Our restaurant customers top pizzas by hand in kitchens that reach 30 °C, and lose time fetching refills.
We need a refrigerated pizza prep table: a worktop with chilled topping pans in reach, over a chilled cabinet with two doors.

1. Volume is 1,500 a year. Factory cost is at most $1,600.
2. It stands in a counter run: the gap is 1,540 mm long, the neighbouring worktops are 914 mm high, and a wall is 75 mm behind its back. It must pass doorways 850 mm clear.
3. With the pans covered, nothing stands above 1,070 mm, so that cooks can see over it.
4. It holds at least six GN 1/3 pans (325 × 176 mm, EN 631), up to 150 mm deep. Their covers lift with one hand (25 N at most), stay open, and come off for washing without tools.
5. Free worktop in front of the pans is at least 310 mm deep, for a 12-inch pizza.
6. The cabinet holds at least 350 litres, with a shelf behind each door. One doorway admits a GN 2/1 dough box, 530 × 650 × 150 mm.
7. Food loaded cold stays at 5 °C or below, in cabinet and pans, through a four-hour service with the pans open.
8. Each shelf carries 40 kg. An 80 kg person may sit on the worktop.
9. Doors open at least 90°, stay open for loading, and otherwise close themselves.
10. Supply is a shared, earthed 115 V, 60 Hz socket: 5 A at most.
11. The refrigerant has a warming potential below 150. If flammable, a circuit holds at most 150 g.
12. There is no plumbing. The pan space rinses out into a bucket. Parts that gather dust are reached without tools.
13. Empty mass is at most 220 kg, and it rolls out for floor cleaning.
14. The maker is a sheet-metal shop for kitchen furniture that also brazes and foams. Its longest fold is 1,250 mm, and there is no money for large injection moulds.

The designer's answer:

**Stacking pans, cabinet and machine**

The doorway limits depth to 850 mm, and I take 800. The pans need 325 mm plus insulation, so the rail that holds them starts 343 mm from the front, which leaves enough worktop for the pizza. At a pitch of 177 mm, seven pans take 1,239 mm of the 1,524 mm length. Eight would take 1,416 mm and leave 108 mm for two insulated ends and a lid support between them, which is too little. I use two lids, over four pans and three.

The rail could be sunk flush with the worktop. That would meet the height limit easily, but a 160 mm tank with 50 mm of foam under it pushes a flat cabinet roof down by about 109 mm. My cabinet is 1,072 × 668 × 578 mm, or 0.414 m³. Less 0.024 for the cooler and 0.002 for the middle post, that leaves 0.388 m³. The flush rail would take away 1,072 × 668 × 109 mm = 0.078 m³ and leave 0.31, under the 0.35 asked for. So I raise the rail 100 mm above the worktop. A slope of 6° toward the cook would carry the lids' brackets to 1,100 mm, 30 over the limit, so I slope it only 1°, which still runs rinse water to the drain. That leaves 42 to 48 mm of foam under the tank.

The machine could lie under a full-length cabinet. A compressor 202 mm high would leave 1,416 × 668 × 376 mm = 0.356 m³, or 0.33 after the cooler. That also fails. It goes into a bay 347 mm wide at the right, breathing in through a louvred front and out at the back.

Equal doorways would be 504 mm wide, too narrow for a 530 mm dough box. I move the middle post left, so the openings are 404 and 604 mm. The box lies on the floor of the right side, with 199 mm of height under the shelf supports.

**One compressor, two kinds of cold**

The warming limit points to propane. Two separate circuits would each have their own charge limit, but would need two compressors. The cost aim decides for one compressor of 1/4 hp, with a solenoid valve, an expansion valve and a thermostat for each zone.

The cabinet has a finned coil and fan. Its inner surface is 3.4 m², and 50 mm of polyurethane passes about 0.46 W/m²K, so 27 K costs about 43 W. The coil's other work is its fan's 25 W, door openings and warm loads.

For the rail I consider blowing cabinet air round the pans. That needs openings between tank and cabinet, and rinse water would run through them. I choose a closed, welded tank with 8 mm copper tube soldered to both long walls, four passes on each. Without a fan the walls must be very cold, so a regulator holds the tube at −12 °C or warmer. The walls frost, and the rail has to be emptied and switched off each night. A stoppered drain then empties it at the front, into a bucket.

A high pressure switch stops the compressor at 24 bar. At 25 bar the widest tubes, 10 mm with a 0.9 mm wall, see 2.5 × 8.2 / 1.8 = 11 MPa. A low pressure switch stops the compressor when the rail alone gives too little vapour. Melted frost runs through a trap to a pan in the bay, where the hot discharge pipe dips in and dries it off.

**Skins, foam and a steel that a magnet likes**

Food, water and hands mostly meet 304 stainless: 1.2 mm outside, 0.8 mm for liner, tank and door skins. Hidden walls are galvanised, which serves the cost aim. The face frame is 430 stainless, because the door gaskets hold by magnets and 304 hardly attracts one. ABS strips separate the cold liner from this frame, and a 4 W heater keeps dew off the middle post.

Foam ties the skins together. A sitting person puts 800 N on perhaps 200 × 200 mm, or 0.02 MPa, where such foam bears about 0.2. The nose of the worktop overhangs the frame by 57 mm, so four gussets stand inside it.

Nearly all the sheet is laser cut and folded, which needs no dedicated tools at 1,500 a year. Worktop and tank are longer than the 1,250 mm fold, so each is two lengths, butt welded. The louvred panel has 207 louvres and goes to the turret punch. Door liners are vacuum formed ABS, since a one-sided tool is affordable where an injection mould is not. They need draft and rounded corners. Gaskets (TPE) and ABS strips are extruded and cut to length. Compressor, fans, valves, controls, castors, hinge closers and pans are bought.

**Doors and lids that look after themselves**

Each door stands through a nylon bush on an M10 pivot screw, which sets its height from below. A bought spring cartridge closes it and holds it open past 90°, and a square lug stops it at 105°. The pull is recessed, with 16 mm behind its lip for fingers, so no handle projects into the aisle.

The left lid is 752 × 348 mm and weighs about 3.5 kg with its grip, so the hand lifts about half of 34 N, or 17 N. Gas struts would be one more thing to wash. I use two pins at each end in an open slot. At 106° the lid leans 15° past vertical, rests on its stop pins, and lifts straight out.

Shelves are 10 mm rod frames with 4 mm wires, welded and epoxy coated, resting on four studs each.

**Building from the inside out**

Base, castor channels, partition and face frame come first. The liner enters from behind, the middle post is foamed through its roof, and the back follows. The tank is welded to the rail cover with its tube already soldered on and leak tested, because foam will bury it. Top and ends close the shell, and the cabinet foam goes in through the bottom. The rail drain's elbow and front pipe are soldered on in the bay. Castors, coils, compressor, controls and pipes follow, then drip tray, cooler cover and the bay's side. Shelves, doors, louvred panel, pans and lids come last.

**Against the brief**

The model that follows still lacks the changes I ask for under 7 and 11, and the hose under 12. Its release waits for these, and for the cost under 1.

1. Cost: not costed. Parts and labour have to be added up against the $1,600 before release. Galvanised hidden walls, one compressor and the lack of large moulds serve it.
2. Place: met. Length is 1,527.5 mm over screw heads in a gap of 1,540, depth about 802 mm over the switch rim for doorways of 850, work height 914 mm like its neighbours.
3. Height: met as drawn. The shut lids reach 1,047 mm and their brackets 1,068. The 2 mm left under the limit must cover the tolerances of castors, folds and welds, which I have yet to add up.
4. Pans and lids: met, with seven pans for the six asked, and 17 N where 25 is allowed.
5. Worktop: met, 343 mm for the 310 asked.
6. Cabinet: met, 388 litres, of which the air for the pans may take 38 at most. The dough box passes the 604 mm opening.
7. Temperature: to be tested for the cabinet, and missed for the pans by my estimate. With shut lids I estimate 2.5 °C at 25 mm under the surface. After four hours open I estimate a mean of 4.8 °C but 11 °C at that depth, which would miss. Chilled air must be blown across the open pans from outlets above their rims, out of the rinse water's reach. An open lid stands only 5 mm behind the pans, so the lids' hinges must move back to make room, still under 1,070 mm. The lids must then open less far, as they already reach to 16 mm from the wall. The air flow and the cooler have to be worked out and then tested, and may cost current, charge and cabinet room. At the coldest setting, food left for hours under shut lids may begin to freeze at the pans' ends, so the rail thermostat's knob needs a stop short of that setting, placed by test.
8. Loads: to be tested. I estimate about 7 mm of shelf sag. The face frame over the bay is the place to watch under a sitting person, and its buckling has to be calculated first.
9. Doors: met, 105°. Their foam is 49.5 mm thick in the middle, but only 39.5 mm round the edge, 18.5 mm behind the pull, and 11.5 mm where the gasket's groove passes there. That comes of thin doors with recessed pulls. Whether dew forms on the pull in a humid 30 °C kitchen has yet to be calculated; if it does, the recess must become shallower.
10. Current: 380 + 2 × 25 + 2 × 8 + 4 = 450 W, or 3.9 A before power factor. To stay within 5 A that factor must be at least about 0.78; if the compressor pulls it lower, it needs a run capacitor. The running current is to be tested, with the air for the pans blowing.
11. Refrigerant: propane meets the warming limit, with a potential of about 3 against 150. The charge is missed by my estimate, as 144 to 177 g reaches past 150 g. Narrower rail coils and a narrower liquid pipe must bring the upper figure, with whatever the air for the pans adds, to 150 g or less before any machine is charged. Their sizes, and whether the receiver has room for what a shut zone sends back, have to be worked out.
12. Water and dust: met once the drain's hose is added. A pan drain straight down would end 145 mm above the floor, which suits a low tub, not an ordinary bucket. So it turns forward above the condenser and ends behind a hole in the louvred panel, 517 mm above the floor. A 5/8-inch hose, which is to come in the box but isn't in the model yet, pushes onto it there and hangs over the bucket's rim. Two thumb screws free the louvred panel in front of the condenser.
13. Mass: estimated at 194 kg, to be weighed. It rolls on four braked castors rated 140 kg each.
14. Shop limits: met. The longest fold is 1,072 mm, in the liner, and the shop can fold 1,250.

design.py (build123d, millimetres) builds the pieces and their assembly, and ends with product, the parts list, where each made piece names the folder of its shop programs. Its other words: bodies: what moves as one, the first standing still; joins: how the copies of a body hold; joints: a tree, each at 0 in the pose drawn; holds_by: the pair that keeps a setting, or hand, or load; stops: copies that meet at the end of a range; rolls: how it runs on the floor; cables: drawn only; order: each copy with the way it comes from, and how far; show: about six seconds of the product at work; along: threaded on before the wire is fixed; in_place: wound, tied or threaded where it sits; carries: the load of its use; yearly: how many are made in a year; spec: the ratings, loads, sizes and flows of such a product. Part 1 of 3:

FILE: design.py
"""Refrigerated pizza prep table, 60 inch: two doors, a raised pan rail with two lids, machine bay on the right."""
from math import asin, cos, degrees, radians, sin, tan

from build123d import *


# ---- Top and shell
WIDTH, DEPTH, WORK, NOSE, HEM = 1524, 800, 914, 54, 14
RAIL_Y, RISER, TILT, TOP_R = 343, 100, 1, 2
T, THIN, LAP = 1.2, 0.8, 25  # 18 and 22 gauge sheet, and the flanges that are spot welded
BASE, FACE, REAR = 181, 57, DEPTH - T  # underside, front and back of the shell
FLOOR, BAY = BASE + T, 1177
BACK_TOP, SIDE_TOP = 1013, 800
LEFT, RIGHT, SILL, HEAD = 54, 1126, 233, 811  # inside of the cabinet
LINER_FRONT, LINER_BACK, COVE = 80, 748, 6
MULLION_X, MULLION_W, MULLION_D, MULLION_FILL = 490, 64, 64, 106
MULLION_BREAKER_L = HEAD - SILL - 1  # cut short, so that the liner does not stand on it
SEAM = 830  # top and tank are longer than the brake: each is two lengths, butt welded, ground flush and regrained
CASTOR_H, WHEEL_D, TRAIL, CHANNEL_T = 156, 127, 40, 3
CHANNEL_XS, CASTOR_YS = (110, WIDTH - 110), (135, 690)
CASTOR_HOLES = (80, 60)  # top plate to EN 12532, for M8
GUSSET_XS = [k * WIDTH / 5 for k in range(1, 5)]  # inside the nose

# ---- Rail: its sizes run across, up the slope from its front edge, and square to the slope
RAIL = Location((0, RAIL_Y, WORK + RISER), (TILT, 0, 0))
LIDS, LID_FRONT, LID_BACK, LID_H = ((88, 840), (872, 1436)), 58, 406, 26
PIVOT_V, PIVOT_H, PIN_D, PIN_PITCH, PIN_OUT, PIN_IN, PIN_PLAY, LID_OPEN = 400, 11, 6, 20, 7, 16, 0.3, 106
EAR_T, EAR_H, HORN_H, EAR_PLAY, FOOT_W, FOOT_FRONT, FOOT_BACK = 3, 47, 33, 1, 24, 341, 423
PAN_L, PAN_W, PAN_H, PAN_RIM = 325, 176, 150, 13  # GN 1/3 to EN 631
PAN_V, PAN_PITCH = 225, 177
WELLS = [(sum(lid) / 2, pans) for lid, pans in zip(LIDS, (4, 3))]  # middle and pans of each opening
TANK_L, TANK_R, TANK_W, TANK_H, OPENING_R = 121, 1408, 302, 160, 6
PASS_PITCH, FIRST_PASS = 36, 28  # rail coils

# ---- Doors: their sizes run from the hinge edge, back from the face, and up from mid-height
DOOR_LOW, DOOR_HIGH, DOOR_T = 194, 855, 42
DOOR_H, DOOR_Z = DOOR_HIGH - DOOR_LOW, (DOOR_HIGH + DOOR_LOW) / 2
DOORS = ((Location((8, 0, DOOR_Z)), 479), (Location((1172, 0, DOOR_Z), (0, 180, 0)), 679))
PULL_W, PULL_D, LIP, LIP_HEM = 54, 21, 15, 5
HINGE, BRACKET_W, DOOR_OPEN = 12, 26, 105
CAP_T, CLOSER_L, CLOSER_T, ABS_T, SEAT_D, SQUARE = 2, 84, 6, 1.7, 16, 8  # the liner's 2 mm sheet thins to 1.7
FILL_U, FILL_Y, FILL_D, CABINET_FILL = 200, 24, 12, Vector(600, 775, BASE)  # where the foam goes in
CAP_Z = DOOR_H / 2 - 2  # outer face of the caps
GASKET_HINGE, GASKET_PULL, GASKET_H = 36, 15, 624  # its middle line
GASKET_FREE, GROOVE_W, GROOVE_D = 15.5, 5, 7  # the bellows stands 0.5 proud of the gap; its dart lies in a groove of the liner
FLANGE_T, WASHER_T, PIVOT_UP, LOW_T, NUT_H = 3, 1.6, 4, 6, 5  # what a door stands on, from its bush down
LOW_LEAF = DOOR_Z - CAP_Z - FLANGE_T - WASHER_T - PIVOT_UP - LOW_T
TOP_LEAF, TOP_T, TOP_W, TOP_EDGE, PLATE_PITCH, PLATE_T = 859.5, 4, 160, -18, 55, 5
STOP_W, STOP_UP = 10, 6  # square lug in the rear corner of each door's cap
STOP = Pos(THIN + STOP_W / 2, DOOR_T - ABS_T - STOP_W / 2)

# ---- Louvred panel
PANEL_X, COLUMNS, COLUMN_PITCH, FIRST_COLUMN = 1178, 3, 92, 1255
LOUVRE_L, LOUVRE_W, LOUVRE_H, LOUVRE_PITCH, FIRST_ROW = 84, 5.6, 3.5, 8, 244
ROWS, BLANK_ROWS = 74, (*range(32, 37), *range(52, 62))  # the first column is blank round the drain and the cup
CUP_Z, CUP_D, CUP_RIM, CUP_DEEP = 694, 50, 60, 20
CUP_KEY = Pos(CUP_D / 2 - 0.3, 0)  # keeps the cup from turning
CUP_HOLE, SWITCH_BOX, SWITCH_BOX_D = 32, 50, 30  # the rail switch stands on the face frame and looks through the cup
TONGUE_XS, TONGUE_H = (1240, 1500), 11  # the panel's top hooks behind the nose's hem
ANGLE_L, ANGLE_FOOT, ANGLE_W, ANGLE_T, ANGLE_HOLE = 48, 25, 30, 2, 36  # brackets of the panel and the pipe stay

# ---- Shelves
SHELF_Z, SHELF_FRONT, ROD_D, WIRE_D, WIRE_PITCH, STAND_OFF, SHELF_R = 450, 72, 10, 4, 30, 12, 15
STUD_D, STUD_L, COLLAR_D, STUD_COLLAR, SPIGOT_D, STUD_SPIGOT = 10, 22, 16, 3, 6, 3
SHELVES = ((LEFT + STAND_OFF, MULLION_X - MULLION_W / 2 - STAND_OFF), (MULLION_X + MULLION_W / 2 + STAND_OFF, RIGHT - STAND_OFF))
SHELF_D = LINER_BACK - STAND_OFF - SHELF_FRONT

# ---- Refrigeration: the condenser has three staggered rows of tubes; the evaporator has two, and hangs upside down
FINS, FIN_T, FIN_PITCH, ROWS_OF_TUBES, TUBES, TUBE_PITCH, TUBE_D, FIRST_TUBE = 63, 0.2, 3.5, (3, 2), 6, 40, 10, 22
ROW_PITCH = TUBE_PITCH * cos(radians(30))
COIL_L, COIL_H, COIL_DS, TUBE_END = 220, 265, (134, 100), 238
COILS = CONDENSER, EVAPORATOR = Location((1226, FACE + 2, FLOOR)), Location((830, 700, HEAD), (180, 0, 0))
FANS, FAN_D, FAN_HOLES = [Location((COIL_L / 2, d, COIL_H / 2), (-90, 0, 0)) for d in COIL_DS], 174, 164
COMPRESSOR, MOUNT_HOLES, MOUNT_H = Location((1330, 655, FLOOR)), (165, 101.6), 18
PIPE_D, PIPE_WALL, DRAIN_D, SOCKET, NIPPLE, LAG = 8, 0.8, 16, 8, 60, 9
VALVE_X, PIPE_X, LIQUID_Y, VALVE_Z, PORT = 1440, 1494, 360, 690, 30
LOOP_X, LOOP_YS, CLIP_Z, CLIP_R, CLIP_T, CLIP_TAIL = 1260, (315, 385), 305, 6.3, 1.5, 15
STAY_X, STAY_YS, STAY_BOLT_Y = PIPE_X + CLIP_R, (288, 435), 415
TRAY, TRAY_SIZE = Location((785, LINER_BACK - 160, 510)), (335, 160, 15, 33)
COVER_X, COVER_Y, COVER_Z, COVER_LAP = 775, 540, 476, 22
BASIN, BASIN_SIZE = Location((BAY + 290, 270, FLOOR), (0, 0, 90)), (160, 290, 50, 75)
DRAIN_X, DRAIN_V = WELLS[1][0] + PAN_PITCH / 2, 95  # between two pans
DRAIN_TURN, DRAIN_END, HOSE_HOLE = 540, 6, 26  # it turns forward above the condenser; its end, behind the louvred panel, takes a 5/8 inch hose
OUTLET, ELBOW_H, FALL, TRAP_X, TRAP_Y = (275, 40), 18, 3, 1220, 470
WELL_V, WELL_LOW, WELL_L = 92, HEAD - 6, 170  # straight pocket for the rail thermostat's bulb, up the tank's end
BOX, BOX_L, BOX_H, BOX_D = Location((1230, FACE + T + 60, 630), (90, 0, 0)), 200, 140, 60
SLEEVE_AT, SLEEVE_D, SLEEVE_WALL, BUSHING_D = (560, 760), 20, 2, 22

X, Y, Z = Vector(1, 0, 0), Vector(0, 1, 0), Vector(0, 0, 1)
UP = (Align.CENTER, Align.CENTER, Align.MIN)
DOWN = (Align.CENTER, Align.CENTER, Align.MAX)


def at(point, way):
    return Plane(origin=point, z_dir=way).location


def spot(place, *point):
    return (place * Pos(*point)).position


def grid(a, b):
    return [Pos(i * a / 2, j * b / 2) for i in (-1, 1) for j in (-1, 1)]


TOP_LINE = [(DEPTH, WORK + RISER + (DEPTH - RAIL_Y) * tan(radians(TILT)) - drop) for drop in (LAP, 0)] + [
    (RAIL_Y, WORK + RISER), (RAIL_Y + RISER * tan(radians(TILT)), WORK), (0, WORK), (0, WORK - NOSE), (HEM, WORK - NOSE)]
HINGES = [spot(door, HINGE, HINGE, 0) - Z * DOOR_Z for door, _ in DOORS]
REACH = (LIDS[1][0] - LIDS[0][1]) / 2 - EAR_PLAY  # from a lid bracket's screws to the outside of its ear
FOOT_XS = (LIDS[0][0] - EAR_PLAY - REACH, LIDS[0][1] + EAR_PLAY + REACH, LIDS[1][1] + EAR_PLAY + REACH)
LOUVRES = [(FIRST_COLUMN + c * COLUMN_PITCH, FIRST_ROW + r * LOUVRE_PITCH) for c in range(COLUMNS) for r in range(ROWS) if c or r not in BLANK_ROWS]

# ---- Where screws and fittings sit; a screw's place points out of its head
FOOT_VS, LOW_ZS = (355, 410), (210, 210 + PLATE_PITCH)
LID_SCREWS = [RAIL * Pos(x, v, EAR_T) for x in FOOT_XS for v in FOOT_VS]
LID_NUTS = [s * Pos(0, 0, -EAR_T - T) * Rot(180, 0, 0) for s in LID_SCREWS]
HINGE_SCREWS = [at((h.X, FACE - LOW_T, z), -Y) for h in HINGES for z in LOW_ZS]
PLATES = [Plane((h.X, FACE + T, sum(LOW_ZS) / 2), x_dir=Z, z_dir=Y).location for h in HINGES]
CAP_US = (HINGE + 44, HINGE + 60)
CARTRIDGES = [Pos(h + Z * (DOOR_Z + CAP_Z)) * Rot(0, 0, turn) for h, turn in zip(HINGES, (0, 180))]
CAP_SCREWS = [c * Pos(u - HINGE, 0, 2) for c in CARTRIDGES for u in CAP_US]
BUSHES = [Pos(h + Z * (DOOR_Z - CAP_Z)) for h in HINGES]
CLOSER_ZS = (CAP_Z - CAP_T - CLOSER_T, CAP_T - CAP_Z)
STOPS = [Pos(spot(door * STOP, 0, 0, 0).X, STOP.position.Y, DOOR_Z + CLOSER_ZS[0]) for door, _ in DOORS]
FILLS = [at(CABINET_FILL, -Z), *[at(spot(door, FILL_U, FILL_Y, s * CAP_Z), -Z) for (door, _), s in zip(DOORS, (-1, 1))]]
CASTORS = [Pos(x, y, CASTOR_H) for x in CHANNEL_XS for y in CASTOR_YS]
CASTOR_BOLTS = [c * g for c in CASTORS for g in grid(*CASTOR_HOLES)]
MOUNTS = [COMPRESSOR * g for g in grid(*MOUNT_HOLES)]
COIL_FEET = [[Pos(x, y, T) for x in (-13, COIL_L + 13) for y in (ROW_PITCH, d - 18)] for d in COIL_DS]
FAN_SCREWS = [[fan * g * Pos(0, 0, 3) for g in grid(FAN_HOLES, FAN_HOLES)] for fan in FANS]
PAN_SCREWS = [[at((x, w - T, back - 12), -Y) for x in (40, l - 40)] for l, w, _, back in (TRAY_SIZE, BASIN_SIZE)]
COVER_SCREWS = [at((x, COVER_Y - COVER_LAP + 8, HEAD - T), -Z) for x in (COVER_X + 35, RIGHT - 35)] + [at((COVER_X - COVER_LAP + 8, LINER_BACK - T, 530), -Y)]
SIDE_SCREWS = [at((WIDTH, y, z), X) for y in (FACE + 15, REAR - 15) for z in (250, 750)]
ANGLES = ([Location((x, FACE, DOOR_LOW + T), (0, 0, 180)) for x in (PANEL_X + 24, WIDTH - 34)]
          + [Plane((STAY_X, STAY_BOLT_Y, z), x_dir=-Y * s, z_dir=-X).location for z, s in ((FLOOR, 1), (HEAD, -1))])
ANGLE_SCREWS = [a * Pos(0, ANGLE_HOLE, -T) * Rot(180, 0, 0) for a in ANGLES]
BOX_SCREWS = [Pos(x, BOX_H / 2, BOX_D + T) for x in (-12, BOX_L + 12)]
STRIP = Pos(100, 100, T)
STRIP_SCREWS = [STRIP * Pos(x, 0, 4) for x in (-38, 38)]
GLAND, HARNESS, EARTH = Pos(160, 40) * Rot(180, 0, 0), Pos(40, 40) * Rot(180, 0, 0), Pos(100, 40)
COIL_EARTH = at((COIL_L - 30, COIL_DS[1] - T, 20), Y)
EARTHS = [BOX * EARTH, at((1250, FACE, 745), Y), EVAPORATOR * COIL_EARTH]  # control box, the welded cabinet, and the evaporator housing with the liner
CONTROLS = FUSE, MAIN_SWITCH, BASE_STAT, RAIL_STAT = [at((x, FACE + T, z), -Y) for x, z in ((1305, 720), (1350, 720), (1395, 720), (1350, 660))]
CUP = at((FIRST_COLUMN, 0, CUP_Z), -Y)
RAIL_SWITCH = CUP * Pos(0, 0, SWITCH_BOX_D - FACE - T)
BUSHINGS = [BOX * HARNESS, Pos(MULLION_X, MULLION_FILL, HEAD + THIN), at((1390, REAR, 670), Y), at((1270, 200, HEAD), -Z)]
STUD_Z = SHELF_Z - (ROD_D + STUD_D) / 2
END_STUDS = [at((x, y, STUD_Z), way) for x, way in ((LEFT, X), (RIGHT, -X)) for y in (150, 660)]
BACK_STUDS = [at((MULLION_X + s * 85, LINER_BACK, STUD_Z), -Y) for s in (-1, 1)]
MULLION_STUDS = [at((MULLION_X + s * MULLION_W / 2, FACE + 47, STUD_Z), X * s) for s in (-1, 1)]
PILOT, CLEAR = 3.2, 4.5  # holes for a 4.2 tapping screw
BACKING_W, BACKING_T, BACKING_M = 40, 2, 4  # behind the liner, where evaporator, drip tray and shelves hang; those that take a screw are tapped
BACKED = [EVAPORATOR * s for s in COIL_FEET[1]] + COVER_SCREWS + [TRAY * s for s in PAN_SCREWS[0]]
BACKINGS = [s * Pos(0, 0, -T - THIN - BACKING_T) for s in BACKED]
STUD_PLATES = [s * Pos(0, 0, -THIN - BACKING_T) for s in END_STUDS + BACK_STUDS]


def tubes(k):
    """Where the tubes of a coil lie, in their order along the pipe: up one row and down the next, from the air inlet to the fan."""
    rows = ROWS_OF_TUBES[k]
    return [Vector(0, (r + 0.5) * ROW_PITCH, FIRST_TUBE + (i + r % 2 / 2) * TUBE_PITCH) for r in range(rows) for i in range(TUBES)[::1 if (rows - r) % 2 else -1]]


# ---- Pipe runs, corner to corner
(HOT_IN, HOT_OUT), (COLD_IN, COLD_OUT) = ([spot(coil, *tubes(k)[i] + X * (TUBE_END - SOCKET)) for i in (-1, 0)] for k, coil in enumerate(COILS))
STUB_X, STUBS = VALVE_X + PORT - SOCKET, ((-20, 100), (25, 150))
DISCHARGE, SUCTION = (spot(COMPRESSOR, STUB_X - COMPRESSOR.position.X, y, z) for y, z in STUBS)
PASS_ENDS = [VALVE_X, TANK_L, TANK_L, TANK_R, TANK_R, TANK_L, TANK_L, TANK_R + 20]  # four passes on each long wall of the tank
COUPLING = RAIL * Pos(PASS_ENDS[-1], PAN_V, -FIRST_PASS - 3 * PASS_PITCH)
PASSES = [[spot(RAIL, x, PAN_V + s * (TANK_W / 2 + THIN + PIPE_D / 2), -FIRST_PASS - k // 2 * PASS_PITCH) for k, x in enumerate(PASS_ENDS)]
          + [spot(COUPLING, 0, s * SOCKET, 0)] for s in (-1, 1)]
RAIL_VALVE, REGULATOR = (Vector(VALVE_X, run[0].Y, VALVE_Z) for run in PASSES)
BASE_VALVE = Vector(VALVE_X, COLD_IN.Y, COLD_IN.Z - 66)
LIQUID_TEE, SUCTION_TEE = Vector(PIPE_X, LIQUID_Y, BASE_VALVE.Z), Vector(PIPE_X, REGULATOR.Y, COLD_OUT.Z)
SWITCH_TEE = SUCTION_TEE - Z * (NIPPLE + 2 * SOCKET)  # carries the low pressure switch
DRIER_L, SOLENOID_L, IN = 94, 54, PORT - SOCKET  # between the ends of their pipes
DRIER = LIQUID_TEE - Z * (SOCKET + NIPPLE + DRIER_L / 2)
RAIL_SOLENOID, BASE_SOLENOID = (LIQUID_TEE + way * (SOCKET + NIPPLE + SOLENOID_L / 2) for way in (Z, Y))
WELL = Vector(TANK_R + THIN + PIPE_D / 2, spot(RAIL, 0, WELL_V, -TANK_H).Y, WELL_LOW)
SUMP, ELBOW = spot(RAIL, DRAIN_X, DRAIN_V, -TANK_H - 40), spot(TRAY, *OUTLET, T - ELBOW_H)
DOWNHILL = Vector(cos(radians(FALL)), 0, -sin(radians(FALL)))
RAIL_ELBOW, FORWARD = Vector(SUMP.X, SUMP.Y, DRAIN_TURN), Vector(0, -DOWNHILL.X, DOWNHILL.Z)


def drain_at(x):
    return ELBOW + DOWNHILL * (x - ELBOW.X) / DOWNHILL.X


def front_drain_at(y):
    return RAIL_ELBOW + FORWARD * (RAIL_ELBOW.Y - y) / DOWNHILL.X


def out(p):
    return Vector(PIPE_X, p.Y, p.Z)


PIPES = {
    "Hairpin": [(TUBE_END, 0, 0), (-30, 0, 0), (-30, 0, TUBE_PITCH), (TUBE_END, 0, TUBE_PITCH)],
    "Return bend": [(0, 0, 0), (40, 0, 0), (40, 0, TUBE_PITCH), (0, 0, TUBE_PITCH)],
    "Front rail coil": [RAIL_VALVE + Z * IN, *PASSES[0]],
    "Rear rail coil": [REGULATOR + Z * IN, *PASSES[1]],
    "Discharge pipe": [DISCHARGE, out(DISCHARGE), *[(x, LOOP_YS[1], DISCHARGE.Z) for x in (PIPE_X, VALVE_X)],  # dips through the condensate pan
                       *[(x, LOOP_YS[k], FLOOR + 10) for x, k in ((VALVE_X, 1), (LOOP_X, 1), (LOOP_X, 0), (VALVE_X, 0))],
                       *[(x, LOOP_YS[0], z) for x, z in ((VALVE_X, 260), (PIPE_X, 260), (PIPE_X, HOT_IN.Z))], out(HOT_IN), HOT_IN],
    "Liquid pipe": [HOT_OUT, *[(PIPE_X + x, y, HOT_OUT.Z) for x, y in ((13, HOT_OUT.Y), (13, 180), (0, 230), (0, LIQUID_Y))], DRIER - Z * DRIER_L / 2],
    "Rail feed pipe": [RAIL_SOLENOID + Z * SOLENOID_L / 2, (PIPE_X, LIQUID_Y, VALVE_Z), out(RAIL_VALVE), RAIL_VALVE + X * IN],
    "Base feed pipe": [BASE_SOLENOID + Y * SOLENOID_L / 2, out(BASE_VALVE), BASE_VALVE + X * IN],
    "Evaporator pipe": [BASE_VALVE + Z * IN, (VALVE_X, COLD_IN.Y, COLD_IN.Z), COLD_IN],
    "Rail return pipe": [REGULATOR + X * IN, out(REGULATOR), SUCTION_TEE + Z * SOCKET],
    "Base return pipe": [COLD_OUT, out(COLD_OUT), SUCTION_TEE - Y * SOCKET],
    "Suction pipe": [SWITCH_TEE - Z * SOCKET, (PIPE_X, SUCTION_TEE.Y, SUCTION.Z), out(SUCTION), SUCTION],
    "Rail drain": [spot(RAIL, DRAIN_X, DRAIN_V, -TANK_H), SUMP, RAIL_ELBOW + Z * (ELBOW_H - SOCKET)],
    "Front drain": [RAIL_ELBOW + FORWARD * IN, front_drain_at(DRAIN_END)],
    "Tray drain": [ELBOW + DOWNHILL * IN, drain_at(TRAP_X),  # ends in a trap that holds 85 mm of water
                   *[(TRAP_X, TRAP_Y - 4 * DRAIN_D * k, z) for k, z in ((0, 460), (0, 300), (1, 300), (1, 400), (2, 400), (2, 260))]],
}
TUBING = {"Hairpin": (TUBE_D, 0.9, TUBE_PITCH / 2), "Return bend": (PIPE_D, PIPE_WALL, TUBE_PITCH / 2),  # diameter, wall, bend radius
          "Front rail coil": (PIPE_D, PIPE_WALL, PASS_PITCH / 2), "Rear rail coil": (PIPE_D, PIPE_WALL, PASS_PITCH / 2),
          "Rail drain": (DRAIN_D, 1, 2 * DRAIN_D), "Front drain": (DRAIN_D, 1, 2 * DRAIN_D), "Tray drain": (DRAIN_D, 1, 2 * DRAIN_D)}
TUBING = {name: TUBING.get(name, (PIPE_D, PIPE_WALL, 2 * PIPE_D)) for name in PIPES}
WALL_HOLES = {x: [(at((x, y, z), X), d) for y, z, d in ((COLD_IN.Y, COLD_IN.Z, 12), (COLD_OUT.Y, COLD_OUT.Z, 12), (*SLEEVE_AT, SLEEVE_D + 0.4),
                                                       (ELBOW.Y, drain_at(x).Z, DRAIN_D + 0.6))] for x in (RIGHT, BAY)}
BULBS = [Pos(REGULATOR + Z * 85) * Rot(0, 0, 180), Plane(COLD_OUT + X * 200, x_dir=-Y, z_dir=X).location]
CLIPS = [Plane((PIPE_X, y, z), x_dir=X, z_dir=way).location for y, z, way in (  # on the discharge pipe twice, under the drier, and before each solenoid valve
    (LOOP_YS[1] + 30, DISCHARGE.Z, Y), (LOOP_YS[0], CLIP_Z, -Z), (LIQUID_Y, CLIP_Z, -Z), (LIQUID_Y, LIQUID_TEE.Z + 45, -Z), (LIQUID_Y + 45, LIQUID_TEE.Z, Y))]
CLIP_SCREWS = [c * at((CLIP_R - CLIP_T, CLIP_TAIL, 0), -X) for c in CLIPS]
HEATER = Location((MULLION_X, FACE + T, (SILL + HEAD) / 2), (-90, 0, 0))
HEATER_WAY = [BUSHINGS[3].position - Z * 15, BUSHINGS[3].position + Z * 30, BUSHINGS[1].position + Z * 29, BUSHINGS[1].position - Z * 30]

TAPPED = {"condenser": [CONDENSER * s for s in COIL_FEET[0]],
          "condenser fan": [CONDENSER * s for s in FAN_SCREWS[0]], "evaporator fan": [EVAPORATOR * s for s in FAN_SCREWS[1]],
          "pan": [BASIN * s for s in PAN_SCREWS[1]], "strip": [BOX * s for s in STRIP_SCREWS], "box": [BOX * s for s in BOX_SCREWS],
          "side": SIDE_SCREWS, "clips": CLIP_SCREWS}


# ---- Features that many pieces share
def beside(points, t):
    """The line that runs t to the left of a line of corners."""
    points = [Vector(p) for p in points]
    lefts = [Z.cross(b - a).normalized() for a, b in zip(points, points[1:])]
    return [p + (m + n) * t / (1 + m.dot(n)) for p, m, n in zip(points, lefts[:1] + lefts, lefts + lefts[-1:])]

def fold(axis, points, t, start, end, r=None):
    """Sheet folded along an axis: the corners of one face, with the metal to their left; r is one inside radius, or one for each bend."""
    face, back, radii = [Vector(p) for p in points], beside(points, t), r if isinstance(r, list) else [r or t] * len(points)
    with BuildPart() as p:
        with BuildSketch({"x": Plane.YZ.offset(start), "y": Plane.XZ.offset(-end), "z": Plane.XY.offset(start)}[axis]) as s:
            Polygon(*face, *back[::-1], align=None)
            for a, b, c, q, r in zip(face, face[1:], face[2:], back[1:], radii):
                for corner, radius in zip((b, q) if (b - a).cross(c - b).Z > 0 else (q, b), (r + t, r)):
                    fillet(s.vertices().sort_by_distance(corner)[0], radius)
        extrude(amount=end - start)
    return p.part


def block(x0, x1, y0, y1, z0, z1):
    return Solid.make_box(x1 - x0, y1 - y0, z1 - z0, Plane(origin=(x0, y0, z0)))


def rod(d, start, end, way=Z, origin=(0, 0, 0)):
    return Solid.make_cylinder(d / 2, end - start, Plane(origin=Vector(origin) + way * start, z_dir=way))


def plate(l, w, t, d):
    with BuildPart() as p:
        Box(l, w, t, align=UP)
        Hole(d / 2)
    return p.part


def trough_end(t, front, back, floor, rim, r):
    with BuildPart() as p:
        add(block(0, t, front, back, floor, rim))
        fillet(p.edges().filter_by(Axis.X).group_by(Axis.Z)[0], r + t)
    return p.part


def tray(l, w, sides, front, back, closed=True):
    """A sheet with four walls folded up; closed side walls reach into the corners."""
    with BuildPart() as p:
        add(fold("y", [(0, sides), (0, 0), (l, 0), (l, sides)], T, 2 * T, w - 2 * T))
        add(fold("x", [(0, front), (0, 0), (w, 0), (w, back)], T, 2 * T, l - 2 * T))
        if closed:
            add([block(x, x + T, T + 0.2, w - T - 0.2, 2 * T, sides) for x in (0, l - T)])
    return p.part


def turned(*profile):
    with BuildPart() as p:
        with BuildSketch(Plane.XZ):
            Polygon(*profile, align=None)
        revolve()
    return p.part


def mitred(outline, holes, length):
    """A length of profile along x, mitred at both ends: one side of a frame whose outside is +y."""
    with BuildPart() as p:
        with BuildSketch(Plane.YZ):
            Polygon(*outline, align=None)
            for hole in holes:
                Polygon(*hole, align=None, mode=Mode.SUBTRACT)
        extrude(amount=length, both=True)
        for s in (-1, 1):
            split(bisect_by=Plane(origin=(s * length / 2, 0, 0), z_dir=(-s, 1, 0)))
    return p.part


def end_outline(low):
    """What the top encloses, seen from the side, down to a height."""
    inside = beside(TOP_LINE, T)[1:6]
    with BuildSketch() as s:
        Polygon((REAR, low), *inside, (FACE, inside[-1].Y), (FACE, low), align=None)
        for k, corner in enumerate(inside):
            fillet(s.vertices().sort_by_distance(corner)[0], TOP_R + T * (k == 2))
    return s.sketch


# ---- Top and rail
def openings():
    return [(x, (pans - 1) * PAN_PITCH + PAN_W - 2 * PAN_RIM + 2) for x, pans in WELLS]


def make_top(k):
    with BuildPart() as p:
        add(fold("x", TOP_LINE, T, *(0, SEAM, WIDTH)[k:k + 2], TOP_R))
        with BuildSketch(Plane(RAIL)):
            for x, length in openings():
                with Locations((x, PAN_V)):
                    RectangleRounded(length, TANK_W, OPENING_R)
        extrude(amount=-T, mode=Mode.SUBTRACT)
        with Locations(LID_SCREWS):
            Hole(3.2, 6)
    return p.part


def make_gusset():  # welded into the nose; its flange only bears on the face frame
    with BuildPart() as p:
        add(fold("z", [(0, T), (0, FACE), (-LAP, FACE)], T, WORK - NOSE + T, WORK - T))
        chamfer(p.edges().filter_by(Axis.X).group_by(Axis.Y)[0], 2 * TOP_R)
    return p.part


def make_tank(k):  # coved for wiping; the welds of its ends are ground to a cove as well
    front, back = PAN_V - TANK_W / 2, PAN_V + TANK_W / 2
    with BuildPart() as p:
        add(fold("x", [(back + 16, -T), (back, -T), (back, -TANK_H), (front, -TANK_H), (front, -T), (front - 16, -T)], THIN,
                 *(TANK_L, SEAM, TANK_R)[k:k + 2], [THIN, COVE, COVE, THIN]))
        with Locations((DRAIN_X, DRAIN_V, -TANK_H)):
            Hole(DRAIN_D / 2 + 0.1, 2)
    return p.part


def make_tank_end():
    return trough_end(THIN, PAN_V - TANK_W / 2 - THIN, PAN_V + TANK_W / 2 + THIN, -TANK_H - THIN, -T, COVE)


def make_lid(side):
    length = LIDS[side][1] - LIDS[side][0]
    with BuildPart() as p:
        with Locations(Location((length, LID_FRONT, LID_H), (0, 180, 0))):
            add(tray(length, LID_BACK - LID_FRONT, LID_H - 1, LID_H, LID_H - 5))
        chamfer(p.edges().filter_by(Axis.X).group_by(Axis.Z)[1].group_by(Axis.Y)[-1], 6)  # swings clear of the top
        with Locations([at((0, PIVOT_V - v, PIVOT_H), X) for v in (0, PIN_PITCH)]):
            Hole(PIN_D / 2 + 0.1, length)
    return p.part


def make_grip(side):
    with BuildPart() as p:
        add(fold("x", [(LID_FRONT, 4), (LID_FRONT, 19), (18, 29), (12, 15)], T, 0, LIDS[side][1] - LIDS[side][0], TOP_R))
    return p.part


EARS = {"left": [(-REACH, EAR_H), (-REACH, 0), (FOOT_W - REACH, 0)], "right": [(REACH - FOOT_W, 0), (REACH, 0), (REACH, EAR_H)],
        "middle": [(-REACH, EAR_H), (-REACH, 0), (REACH - EAR_T, 0)], "second": [(REACH, 0), (REACH, EAR_H)]}
SLOT_WAY = 180 - LID_OPEN + degrees(asin(PIN_PLAY / PIN_PITCH))  # from the slope to the straight slot of an ear
LID_PIN = [(-PIN_OUT, 0, 0), (PIN_IN, 0, 0), (PIN_IN, -PIN_PITCH, 0), (-PIN_OUT, -PIN_PITCH, 0)]


def make_lid_bracket(ears):
    # The middle bracket is too narrow for the brake, so its second ear is welded on
    # The lid's front pin runs up the arc and stops on the horn; both pins then lift out of the straight slot
    slot = PIN_D + 2 * PIN_PLAY
    with BuildPart() as p:
        add(fold("y", EARS[ears], EAR_T, FOOT_FRONT, FOOT_BACK))
        with BuildSketch(Plane.YZ) as s:
            Polygon((FOOT_FRONT, 0), (FOOT_BACK, 0), (FOOT_BACK, 12), (FOOT_BACK - 4, HORN_H), (396, HORN_H), (386, EAR_H), (356, EAR_H), (352, 12), (FOOT_FRONT, 12), align=None)
            fillet(s.vertices().group_by(Axis.Y)[-1], 14)
            fillet(s.vertices().group_by(Axis.X)[-2], 6)
            SlotArc(Edge.make_circle(PIN_PITCH, Plane((PIVOT_V, PIVOT_H, 0)), SLOT_WAY, 183), slot, mode=Mode.SUBTRACT)
            with Locations(Location((PIVOT_V, PIVOT_H), SLOT_WAY) * Pos(PIN_PITCH, 0)):
                SlotCenterToCenter(2 * PIN_PITCH, slot, mode=Mode.SUBTRACT)
            fillet(s.vertices().sort_by_distance((PIVOT_V + 4, HORN_H - 2))[:3], 1.5)  # the slot's mouth
        extrude(amount=FOOT_W, both=True, mode=Mode.INTERSECT)
        with Locations(*[(0, v) for v in FOOT_VS]):
            Hole(2.75, 4)
    return p.part


def make_lid_pin():  # pivot and stop pin are the legs of one staple, so that the lid's thin wall takes no bending
    return bent(LID_PIN, PIN_D, 0, PIN_PITCH / 2)


# ---- Shell
def make_left_end():
    with BuildPart() as p:
        with BuildSketch(Plane.YZ):
            add(end_outline(BASE))
        extrude(amount=T)
    return p.part


def make_right_end():
    with BuildPart() as p:
        with BuildSketch(Plane.YZ.offset(WIDTH)):
            add(end_outline(SIDE_TOP))
        extrude(amount=-T)
    return p.part


def make_bay_side():  # comes off for service
    with BuildPart() as p:
        add(block(WIDTH - T, WIDTH, FACE + 1, REAR, BASE, SIDE_TOP - 1))
        with Locations(SIDE_SCREWS):
            Hole(CLEAR / 2, 2)
    return p.part


def make_bottom():
    with BuildPart() as p:
        add(fold("y", [(T, BASE + LAP), (T, BASE), (WIDTH - T, BASE), (WIDTH - T, BASE + LAP)], T, FACE + T, REAR - T))
        for places, d in ((TAPPED["condenser"], PILOT), (MOUNTS, 8.7), ([CABINET_FILL], FILL_D)):
            with Locations(places):
                Hole(d / 2, 3)
    return p.part


def make_base_channel():
    h = BASE - CASTOR_H - CHANNEL_T
    with BuildPart() as p:
        add(fold("y", [(-78, h), (-60, h), (-60, 0), (60, 0), (60, h), (78, h)], CHANNEL_T, FACE, REAR))
        with Locations([Pos(0, y) * g for y in CASTOR_YS for g in grid(*CASTOR_HOLES)]):
            Hole(5.3, 4)
    return p.part


def make_frame():  # the magnetic face that the gaskets close on
    with BuildPart() as p:
        add(fold("z", [(T, FACE + LAP), (T, FACE), (WIDTH - T, FACE), (WIDTH - T, FACE + LAP)], T, BASE + LAP + 1, WORK - T))
        add(block(3 * T, WIDTH - 3 * T, FACE, FACE + T, BASE, WORK - T))
        air, window = CONDENSER.position, SWITCH_BOX / 2 - 5
        for x0, x1, z0, z1 in ((LEFT, MULLION_X - MULLION_W / 2, SILL, HEAD), (MULLION_X + MULLION_W / 2, RIGHT, SILL, HEAD),
                               (air.X, air.X + COIL_L, air.Z + 20, air.Z + COIL_H), (FIRST_COLUMN - window, FIRST_COLUMN + window, CUP_Z - window, CUP_Z + window)):
            add(block(x0, x1, FACE, FACE + T, z0, z1), mode=Mode.SUBTRACT)
        for places, d in ((HINGE_SCREWS, 5.5), (SIDE_SCREWS[:2], PILOT), (TAPPED["box"], CLEAR), (CONTROLS, 12.2), (EARTHS[1:2], 4), ([at(front_drain_at(FACE), -Y)], DRAIN_D + 0.6)):
            with Locations(places):
                Hole(d / 2, 8)
    return p.part


def make_back():
    with BuildPart() as p:
        add(fold("z", [(WIDTH - T, REAR - LAP), (WIDTH - T, REAR), (T, REAR), (T, REAR - LAP)], T, BASE + LAP + 1, BACK_TOP))
        add(block(3 * T, WIDTH - 3 * T, REAR - T, REAR, BASE, BACK_TOP))
        with BuildSketch(Plane.XZ.offset(-REAR)):  # air outlet of the bay
            with Locations(((BAY + WIDTH) / 2, 430)), GridLocations(0, 20, 1, 20):
                SlotOverall(270, 10)
        extrude(amount=T, mode=Mode.SUBTRACT)
        for places, d in ((SIDE_SCREWS[2:], PILOT), (BUSHINGS[2:3], BUSHING_D)):
            with Locations(places):
                Hole(d / 2, 3)
    return p.part


def make_partition():  # wall and roof of the machine bay
    wall = [(BAY - LAP, FLOOR), (BAY, FLOOR), (BAY, HEAD)]
    with BuildPart() as p:
        add(fold("y", wall + [(WIDTH - 3 * T, HEAD)], T, FACE + T, REAR - T))
        add(fold("y", wall + [(WIDTH - T, HEAD), (WIDTH - T, HEAD + LAP)], T, FACE + LAP + 1, REAR - LAP - 1))
        roof = ((RAIL_VALVE, PIPE_D + 4), (REGULATOR, PIPE_D + 4), (WELL, PIPE_D + 4), (SUMP, DRAIN_D + 4), (BUSHINGS[3].position, BUSHING_D))
        for place, d in WALL_HOLES[BAY] + [(Pos(q.X, q.Y, HEAD), d) for q, d in roof] + [(s, PILOT) for s in TAPPED["pan"]]:
            with Locations(place):
                Hole(d / 2, 3)
    return p.part


def make_tapping_plate():
    with BuildPart() as p:
        Box(PLATE_PITCH + 20, 20, PLATE_T, align=UP)
        with GridLocations(PLATE_PITCH, 0, 2, 1):
            Hole(2.5)
    return p.part


def make_angle_bracket():
    with BuildPart() as p:
        add(fold("x", [(0, ANGLE_FOOT), (0, 0), (ANGLE_L, 0)], ANGLE_T, -ANGLE_W / 2, ANGLE_W / 2))
        with Locations((0, ANGLE_HOLE)):
            Hole(3.2, 3)
    return p.part


def make_switch_box():
    with BuildPart() as p:
        with Locations((-SWITCH_BOX / 2, -SWITCH_BOX / 2)):
            add(tray(SWITCH_BOX, SWITCH_BOX, *[SWITCH_BOX_D] * 3))
        Hole(6.1, 2)
    return p.part


def make_louvre_panel(punched=True):  # two thumb screws from below hold it; undone, it drops off the hem and lifts away
    hood = Solid.make_wedge(LOUVRE_L, LOUVRE_H, LOUVRE_W, LOUVRE_H, LOUVRE_W, LOUVRE_L - LOUVRE_H, LOUVRE_W)
    hoods = [[Pos(x - LOUVRE_L / 2, y, z - LOUVRE_W / 2) * hood for x, z in LOUVRES] for y in (T, 0)]
    with BuildPart() as p:
        with Locations(Location((PANEL_X, 0, DOOR_HIGH), (-90, 0, 0))):
            add(tray(WIDTH - PANEL_X, DOOR_H, FACE, HEM + 0.3 - T, FACE - 2 * T, closed=False))
        add(fold("x", [(HEM + 0.3, DOOR_HIGH + TONGUE_H), (HEM + 0.3, DOOR_HIGH), (HEM / 2, DOOR_HIGH)], T, *TONGUE_XS))
        if punched:
            add(hoods[0])
            add([*hoods[1], CUP * CUP_KEY * rod(CLEAR, -2, 2)], mode=Mode.SUBTRACT)
        for places, d in ((ANGLE_SCREWS[:2], 6.5), ([CUP], CUP_D), ([at(front_drain_at(0), -Y)], HOSE_HOLE)):
            with Locations(places):
                Hole(d / 2, 3)
    return p.part


def make_switch_cup():
    r, grip = CUP_D / 2, -T - 0.1
    with BuildPart() as p:
        with BuildSketch(Plane.XZ) as s:
            Polygon((CUP_HOLE / 2, -CUP_DEEP), (r - 1, -CUP_DEEP), (r - 0.2, -4), (r + 0.5, grip - 0.5), (r + 0.5, grip), (r - 0.1, grip), (r - 0.1, 0), (CUP_RIM / 2, 0),
                    (CUP_RIM / 2, 2), (r - 1.8, 2), (r - 2.8, 2 - CUP_DEEP), (CUP_HOLE / 2, 2 - CUP_DEEP), align=None)
            for corner, radius in (((r, -CUP_DEEP), 2.5), ((r - 3, 2 - CUP_DEEP), 1), ((CUP_RIM / 2, 2), 1), ((r - 2, 2), 1)):
                fillet(s.vertices().sort_by_distance(corner)[0], radius)
        revolve()
        add(CUP_KEY * rod(CLEAR - 0.4, -3, 0) - rod(CUP_D - 2, -3, 0))
    return p.part


# ---- Inside of the cabinet
BREAKER = [(0, 0), (12, 0), (12, 2), (2, 2), (2, LINER_FRONT - FACE - T - 2), (2 + THIN, LINER_FRONT - FACE - T),
           (2 + THIN, 34), (THIN, 34), (THIN, LINER_FRONT - FACE - T), (0, LINER_FRONT - FACE - T)]


def make_breaker(length):
    return mitred(BREAKER, [], length)


def make_mullion_breaker(length):
    with BuildPart() as p:
        with BuildSketch(Plane.YZ):
            Polygon(*BREAKER, align=None)
        extrude(amount=length / 2, both=True)
    return p.part


def make_liner():
    with BuildPart() as p:
        add(fold("x", [(LINER_BACK, HEAD), (LINER_BACK, SILL), (LINER_FRONT, SILL)], THIN, LEFT, RIGHT, COVE))
        for places, d in ((BACK_STUDS, 6.2), (BACKED[6:], CLEAR)):
            with Locations(places):
                Hole(d / 2, 3)
    return p.part


def make_liner_roof():
    edge = LINER_BACK + THIN
    with BuildPart() as p:
        add(fold("x", [(LINER_FRONT, HEAD), (edge + THIN, HEAD), (edge + THIN, HEAD - LAP)], THIN, LEFT, RIGHT))
        for places, d in ((BACKED[:6], CLEAR), (BUSHINGS[1:2], BUSHING_D)):  # the mullion is foamed through the bushing
            with Locations(places):
                Hole(d / 2, 3)
    return p.part


def make_liner_end(side):
    x = (LEFT - THIN, RIGHT)[side]
    with BuildPart() as p:
        add(block(x, x + THIN, LINER_FRONT, LINER_BACK + THIN, SILL - THIN, HEAD + THIN))
        fillet(p.edges().filter_by(Axis.X).group_by(Axis.Y)[-1].sort_by(Axis.Z)[0], COVE + THIN)
        for place, d in [(s, 6.2) for s in END_STUDS] + WALL_HOLES[RIGHT]:
            with Locations(place):
                Hole(d / 2, 3)
    return p.part


def make_backing_plate(d):
    return plate(BACKING_W, BACKING_W, BACKING_T, d)


def make_mullion():  # belongs to the liner; two breakers keep it off the face frame
    a, b, back = MULLION_X - MULLION_W / 2, MULLION_X + MULLION_W / 2, FACE + T + MULLION_D
    with BuildPart() as p:
        add(fold("z", [(b, LINER_FRONT), (b, back), (a, back), (a, LINER_FRONT)], T, SILL, HEAD))
        with Locations(MULLION_STUDS):
            Hole(3.1, 3)
    return p.part


def make_wire_sleeve():
    return make_rod(SLEEVE_D, BAY - RIGHT + 10, SLEEVE_D - 2 * SLEEVE_WALL)


def make_shelf_stud():
    with BuildPart() as p:
        add([rod(SPIGOT_D, -STUD_SPIGOT, 0), rod(STUD_D, 0, STUD_L)])
        add([rod(COLLAR_D, z, z + STUD_COLLAR) for z in (0, STUD_L - STUD_COLLAR)])
    return p.part


def shelf_loop(side):
    w = SHELVES[side][1] - SHELVES[side][0]
    return [(0.1, 0, 0), (w / 2, 0, 0), (w / 2, SHELF_D, 0), (-w / 2, SHELF_D, 0), (-w / 2, 0, 0), (-0.1, 0, 0)]


def bent(points, d, wall, r):
    """Rod or tube from corner to corner."""
    points = [Vector(q) for q in points]
    with BuildPart() as p:
        with BuildLine():
            here = points[0]
            for a, b, c in zip(points, points[1:], points[2:]):
                u, v = (b - a).normalized(), (c - b).normalized()
                back = r * tan(radians(u.get_angle(v)) / 2)
                if (b - u * back - here).length > 0.01:
                    Line(here, b - u * back)
                here = TangentArc(b - u * back, b + v * back, tangent=u) @ 1
            Line(here, points[-1])
        with BuildSketch(Plane(origin=points[0], z_dir=points[1] - points[0])):
            Circle(d / 2)
            if wall:
                Circle(d / 2 - wall, mode=Mode.SUBTRACT)
        sweep()
    return p.part


def make_shelf_frame(side):
    return bent(shelf_loop(side), ROD_D, 0, SHELF_R)


def make_rod(d, length, bore=0):
    with BuildPart() as p:
        Cylinder(d / 2, length, align=UP)
        if bore:
            Hole(bore / 2)
    return p.part


def make_shelf_bearer(side):
    return make_rod(ROD_D, SHELVES[side][1] - SHELVES[side][0] - ROD_D)


def make_shelf_wire():
    return make_rod(WIRE_D, SHELF_D + ROD_D)

# ---- Doors
def skin_line(side):
    w = DOORS[side][1]
    return [(0, DOOR_T), (0, 0), (w - PULL_W, 0), (w - PULL_W + PULL_D, PULL_D), (w - T, PULL_D), (w - T, DOOR_T)]


def door_inside(side):
    inside = beside(skin_line(side), THIN)
    with BuildSketch() as s:
        Polygon(inside[0] - Y * ABS_T, *inside[1:-1], inside[-1] - Y * ABS_T, align=None)
        for k, corner in enumerate(inside[1:-1]):
            fillet(s.vertices().sort_by_distance(corner)[0], THIN * (1 + (k == 2)))
    return s.sketch


def make_door_skin(side):
    with BuildPart() as p:
        add(fold("z", skin_line(side), THIN, -DOOR_H / 2, DOOR_H / 2))
    return p.part

def make_pull():  # its lip is hemmed, and leaves 16 mm for the fingers
    r = 2 * T
    with BuildPart() as p:
        add(fold("z", [(r - LIP, 0), (0, 0), (0, DOOR_T)], T, -DOOR_H / 2, DOOR_H / 2))
        with BuildSketch():
            with Locations((r - LIP, r)):
                Circle(r)
                Circle(r - T, mode=Mode.SUBTRACT)
                Rectangle(r, 2 * r, align=(Align.MIN, Align.CENTER), mode=Mode.SUBTRACT)
            with Locations((r - LIP, 2 * r)):
                Rectangle(LIP_HEM, T, align=(Align.MIN, Align.MAX))
        extrude(amount=DOOR_H / 2, both=True)
    return p.part


def make_door_cap(side, upper=True):
    holes = [((u, HINGE), 4.5) for u in CAP_US] if upper else [((FILL_U, FILL_Y), FILL_D)]
    with BuildPart() as p:
        with BuildSketch():
            add(door_inside(side))
            if upper:
                with Locations(STOP):
                    Rectangle(STOP_W, STOP_W, mode=Mode.SUBTRACT)
        extrude(amount=CAP_T)
        for centre, d in holes + [((HINGE, HINGE), SEAT_D + 0.3)]:
            with Locations(centre):
                Hole(d / 2)
    return p.part


def make_closer_plate():  # under the upper cap; it is tapped for the closer and holds the stop
    near, back = HINGE + SEAT_D / 2 + 2, DOOR_T - ABS_T
    with BuildPart() as p:
        with BuildSketch():
            Polygon((THIN, near), (near, near), (near, THIN), (CLOSER_L, THIN), (CLOSER_L, back), (THIN, back), align=None)
            with Locations(STOP):
                Rectangle(STOP_W, STOP_W, mode=Mode.SUBTRACT)
        extrude(amount=CLOSER_T)
        with Locations(*[(u, HINGE) for u in CAP_US]):
            Hole(2)
    return p.part


def make_door_stop():
    with BuildPart() as p:
        Box(STOP_W, STOP_W, CLOSER_T + CAP_T + STOP_UP, align=UP)
    return p.part


def liner_form(side, skin):
    """A door up to its liner's hidden face (skin 0) or visible face: a plate, a raised panel and the gasket's groove."""
    w, y, under = DOORS[side][1], DOOR_T - ABS_T + skin, ABS_T - skin
    left, right, grow = GASKET_HINGE + 30, w - GASKET_PULL - 30, skin * tan(radians(22.5))
    with BuildPart() as p:
        add(block(THIN + 0.5, w - T - THIN - 0.5, 0, y, -CAP_Z, CAP_Z))
        with BuildSketch(Plane.ZX.offset(y)):
            with Locations((0, (left + right) / 2)):
                RectangleRounded(GASKET_H - 70 + 2 * grow, right - left + 2 * grow, 30 + grow)
        extrude(amount=10, taper=45)
        fillet(p.faces().sort_by(Axis.Y)[-1].edges(), 4 + skin)
        fillet(p.faces().filter_by(Axis.Y).sort_by(Axis.Y)[1].inner_wires()[0].edges(), 6 - skin)
        with BuildSketch(Plane.ZX.offset(y)):
            with Locations((0, GASKET_HINGE + gasket_length(side) / 2)):
                RectangleRounded(GASKET_H + GROOVE_W + 2 * under, gasket_length(side) + GROOVE_W + 2 * under, 2.5 + under)
                RectangleRounded(GASKET_H - GROOVE_W - 2 * under, gasket_length(side) - GROOVE_W - 2 * under, 6 - under, mode=Mode.SUBTRACT)
        extrude(amount=-GROOVE_D, taper=2, mode=Mode.SUBTRACT)
        fillet(p.faces().filter_by(Axis.Y).sort_by(Axis.Y)[1].edges(), 1.5 + under)
    return p.part


def make_door_liner(side):
    with BuildPart() as p:
        add(liner_form(side, ABS_T))
        add(liner_form(side, 0), mode=Mode.SUBTRACT)
    return p.part


def both_halves(*half):
    return [*half, *[(-y, z) for y, z in half[::-1]]]


# Push-in dart, foot, bellows with walls of 0.6 and the magnet's pocket
GASKET = both_halves((0.8, -6.5), (2.7, -3), (1, -3), (1, 0), (9, 0), (9, 1.2), (4, 4.2), (9, 7.6), (5.4, 11), (5.4, GASKET_FREE))
GASKET_HOLES = [both_halves((7.8, 1.2), (2.9, 4.2), (8, 7.6), (4.5, 11)), both_halves((4.7, 11.6), (4.7, 14.9))]


def make_magnet(length):
    return block(17 - length / 2, length / 2 - 17, -4.5, 4.5, 11.9, 14.9)


def gasket_length(side):
    return DOORS[side][1] - GASKET_HINGE - GASKET_PULL


def make_gasket(length):
    return mitred(GASKET, GASKET_HOLES, length)


def make_lower_hinge():
    with BuildPart() as p:
        add(fold("x", [(0, LOW_LEAF), (FACE, LOW_LEAF), (FACE, LOW_ZS[1] + 14)], LOW_T, -BRACKET_W / 2, BRACKET_W / 2, 1.5 * LOW_T))
        fillet(p.edges().filter_by(Axis.Z).group_by(Axis.Y)[0], 6)
        with Locations((0, HINGE, LOW_LEAF)):
            Hole(PIVOT_M / 2, 8)
        with Locations([at((0, FACE, z), Y) for z in LOW_ZS]):
            Hole(2.75, 8)
    return p.part


def make_upper_hinge(side):  # welded on behind the nose; the door's stop runs in its window and lands flat on the window's end
    low, face, rear = TOP_LEAF - TOP_T, THIN + STOP_W - HINGE, DOOR_T - ABS_T - HINGE
    near, far = [spot(Rot(0, 0, -DOOR_OPEN), face, reach, 0) for reach in (0, 40)]
    with BuildPart() as p:
        add(fold("x", [(0, low), (FACE, low), (FACE, WORK - 5)], TOP_T, TOP_EDGE, TOP_EDGE + TOP_W, 1.25 * TOP_T))
        add(block(CAP_US[0] - HINGE - 5, TOP_W, 0, 2 * HINGE, low, TOP_LEAF), mode=Mode.SUBTRACT)
        fillet(p.edges().filter_by(Axis.Z).group_by(Axis.Y)[0], 6)
        with BuildSketch(Plane((0, HINGE, TOP_LEAF))):
            Circle(Vector(HINGE - THIN, rear).length + 1)
            Circle(rear - STOP_W - 1, mode=Mode.SUBTRACT)
            Polygon((-HINGE, near.Y), near, far, (far.X, 40), (-HINGE, 40), align=None, mode=Mode.INTERSECT)
            Rectangle(SQUARE + 0.3, SQUARE + 0.3)
        extrude(amount=-TOP_T, mode=Mode.SUBTRACT)
    return mirror(p.part, Plane.YZ) if side else p.part


PIVOT_M, PIVOT_AF, PIVOT_HEAD, PIVOT_THREAD, PIVOT_L, PIVOT_D = 10, 16, 5, 20, 40, 6


def make_pivot_screw():  # M10 in the lower hinge: the door stands on its shoulder, so that a spanner from below sets the door's height
    with BuildPart() as p:
        with BuildSketch():
            RegularPolygon(PIVOT_AF / 2, 6, major_radius=False)
        extrude(amount=-PIVOT_HEAD)
        m, r = PIVOT_M / 2, PIVOT_D / 2
        add(turned((0, 0), (m, 0), (m, PIVOT_THREAD - 1), (m - 1, PIVOT_THREAD), (r, PIVOT_THREAD), (r, PIVOT_L - 1), (r - 1, PIVOT_L), (0, PIVOT_L)))
    return p.part


# ---- Refrigeration and controls
def make_pipe(name):
    return bent(PIPES[name], *TUBING[name])


def make_nipple():
    return make_rod(PIPE_D, NIPPLE, PIPE_D - 2 * PIPE_WALL)


FIN_X, FIN_HOLE = (COIL_L - (FINS - 1) * FIN_PITCH - FIN_T) / 2, TUBE_D - 0.05  # the tubes are expanded into the collars
FIN_D, FIN_LOW, FIN_HIGH = 34.4, FIRST_TUBE - TUBE_PITCH / 2, FIRST_TUBE + TUBES * TUBE_PITCH
TUBE_ZS = [FIRST_TUBE + i * TUBE_PITCH for i in range(TUBES)]


def make_fin_pack():  # one row of a coil; every second row stands on its head
    with BuildPart() as p:
        add([block(FIN_X + i * FIN_PITCH, FIN_X + i * FIN_PITCH + FIN_T, -FIN_D / 2, FIN_D / 2, FIN_LOW, FIN_HIGH) for i in range(FINS)])
        add([rod(FIN_HOLE + 2 * FIN_T, FIN_X, COIL_L - FIN_X, X, (0, 0, z)) for z in TUBE_ZS])
        with Locations([at((0, 0, z), X) for z in TUBE_ZS]):
            Hole(FIN_HOLE / 2, COIL_L)
    return p.part


def make_coil_housing(k):
    deep = COIL_DS[k]
    with BuildPart() as p:
        add(fold("z", [(COIL_L, 0), (COIL_L, deep), (0, deep), (0, 0)], T, 2 * T, COIL_H - 2 * T))
        add(fold("x", [(deep, 2 * T), (deep, COIL_H), (0, COIL_H)], T, 2 * T, COIL_L - 2 * T))
        add(fold("y", [(-22, 0), (T, 0), (T, 10)], T, 0, deep - 8))
        add(fold("y", [(COIL_L - T, 10), (COIL_L - T, 0), (COIL_L + 22, 0)], T, 0, deep - 8))
        with Locations([at(tube, X) for tube in tubes(k)]):
            Hole(TUBE_D / 2 + 0.1, COIL_L)
        for places, d in [([FANS[k]], FAN_D), (FAN_SCREWS[k], PILOT), (COIL_FEET[k], CLEAR)] + [([COIL_EARTH], 4)] * k:
            with Locations(places):
                Hole(d / 2, 5)
    return p.part


def make_evaporator_cover():  # shuts in coil, wiring, tray and drain; air goes in at its side and out through the fan's guard
    with BuildPart() as p:
        add(fold("x", [(COVER_Y - COVER_LAP, HEAD - T), (COVER_Y, HEAD - T), (COVER_Y, COVER_Z), (LINER_BACK - 1, COVER_Z)], T, COVER_X + 2 * T, RIGHT - 1))
        add(fold("z", [(COVER_X - COVER_LAP, LINER_BACK - T), (COVER_X, LINER_BACK - T), (COVER_X, COVER_Y), (COVER_X + 20, COVER_Y)], T, COVER_Z + 2 * T, HEAD - 2 * T))
        with BuildSketch(Plane.YZ.offset(COVER_X)):
            with Locations((650, 670)), GridLocations(0, 18, 1, 13):
                SlotOverall(150, 10)
        extrude(amount=T, mode=Mode.SUBTRACT)
        for places, d in (([EVAPORATOR * FANS[1] * Pos(0, 0, 60)], FAN_D + 2), (COVER_SCREWS, CLEAR)):
            with Locations(places):
                Hole(d / 2, 3)
    return p.part


def make_pipe_stay():  # a channel from floor to roof of the bay; the drier stands in its window
    front, back = STAY_YS
    with BuildPart() as p:
        add(fold("z", [(STAY_X + 18, back), (STAY_X, back), (STAY_X, front), (STAY_X + 18, front)], T, BASE + LAP + 1, HEAD - LAP))
        with BuildSketch(Plane.YZ.offset(STAY_X)):
            with Locations((DRIER.Y, DRIER.Z)):
                RectangleRounded(54, DRIER_L, 6)
        extrude(amount=T, mode=Mode.SUBTRACT)
        for places, d in ((ANGLE_SCREWS[2:], 6.5), (CLIP_SCREWS, PILOT)):
            with Locations(places):
                Hole(d / 2, 4)
    return p.part


def make_bulb_well():  # its upper end is pinched shut and its mouth puttied
    return make_rod(PIPE_D, WELL_L, PIPE_D - 2 * PIPE_WALL)


def make_drip_pan(k):
    """Floor, front and back of the evaporator's drip tray (0) or the condensate pan (1)."""
    l, w, h, back = (TRAY_SIZE, BASIN_SIZE)[k]
    with BuildPart() as p:
        add(fold("x", [(0, h), (0, 0), (w, 0), (w, back)], T, T, l - T))
        with Locations(PAN_SCREWS[k]):
            Hole(CLEAR / 2, 2)
        if k == 0:
            with Locations(OUTLET):
                Hole(DRAIN_D / 2 + 1.6, 2)
    return p.part


def make_drip_end(k):
    _, w, h, _ = (TRAY_SIZE, BASIN_SIZE)[k]
    return trough_end(T, 0, w, 0, h, T)
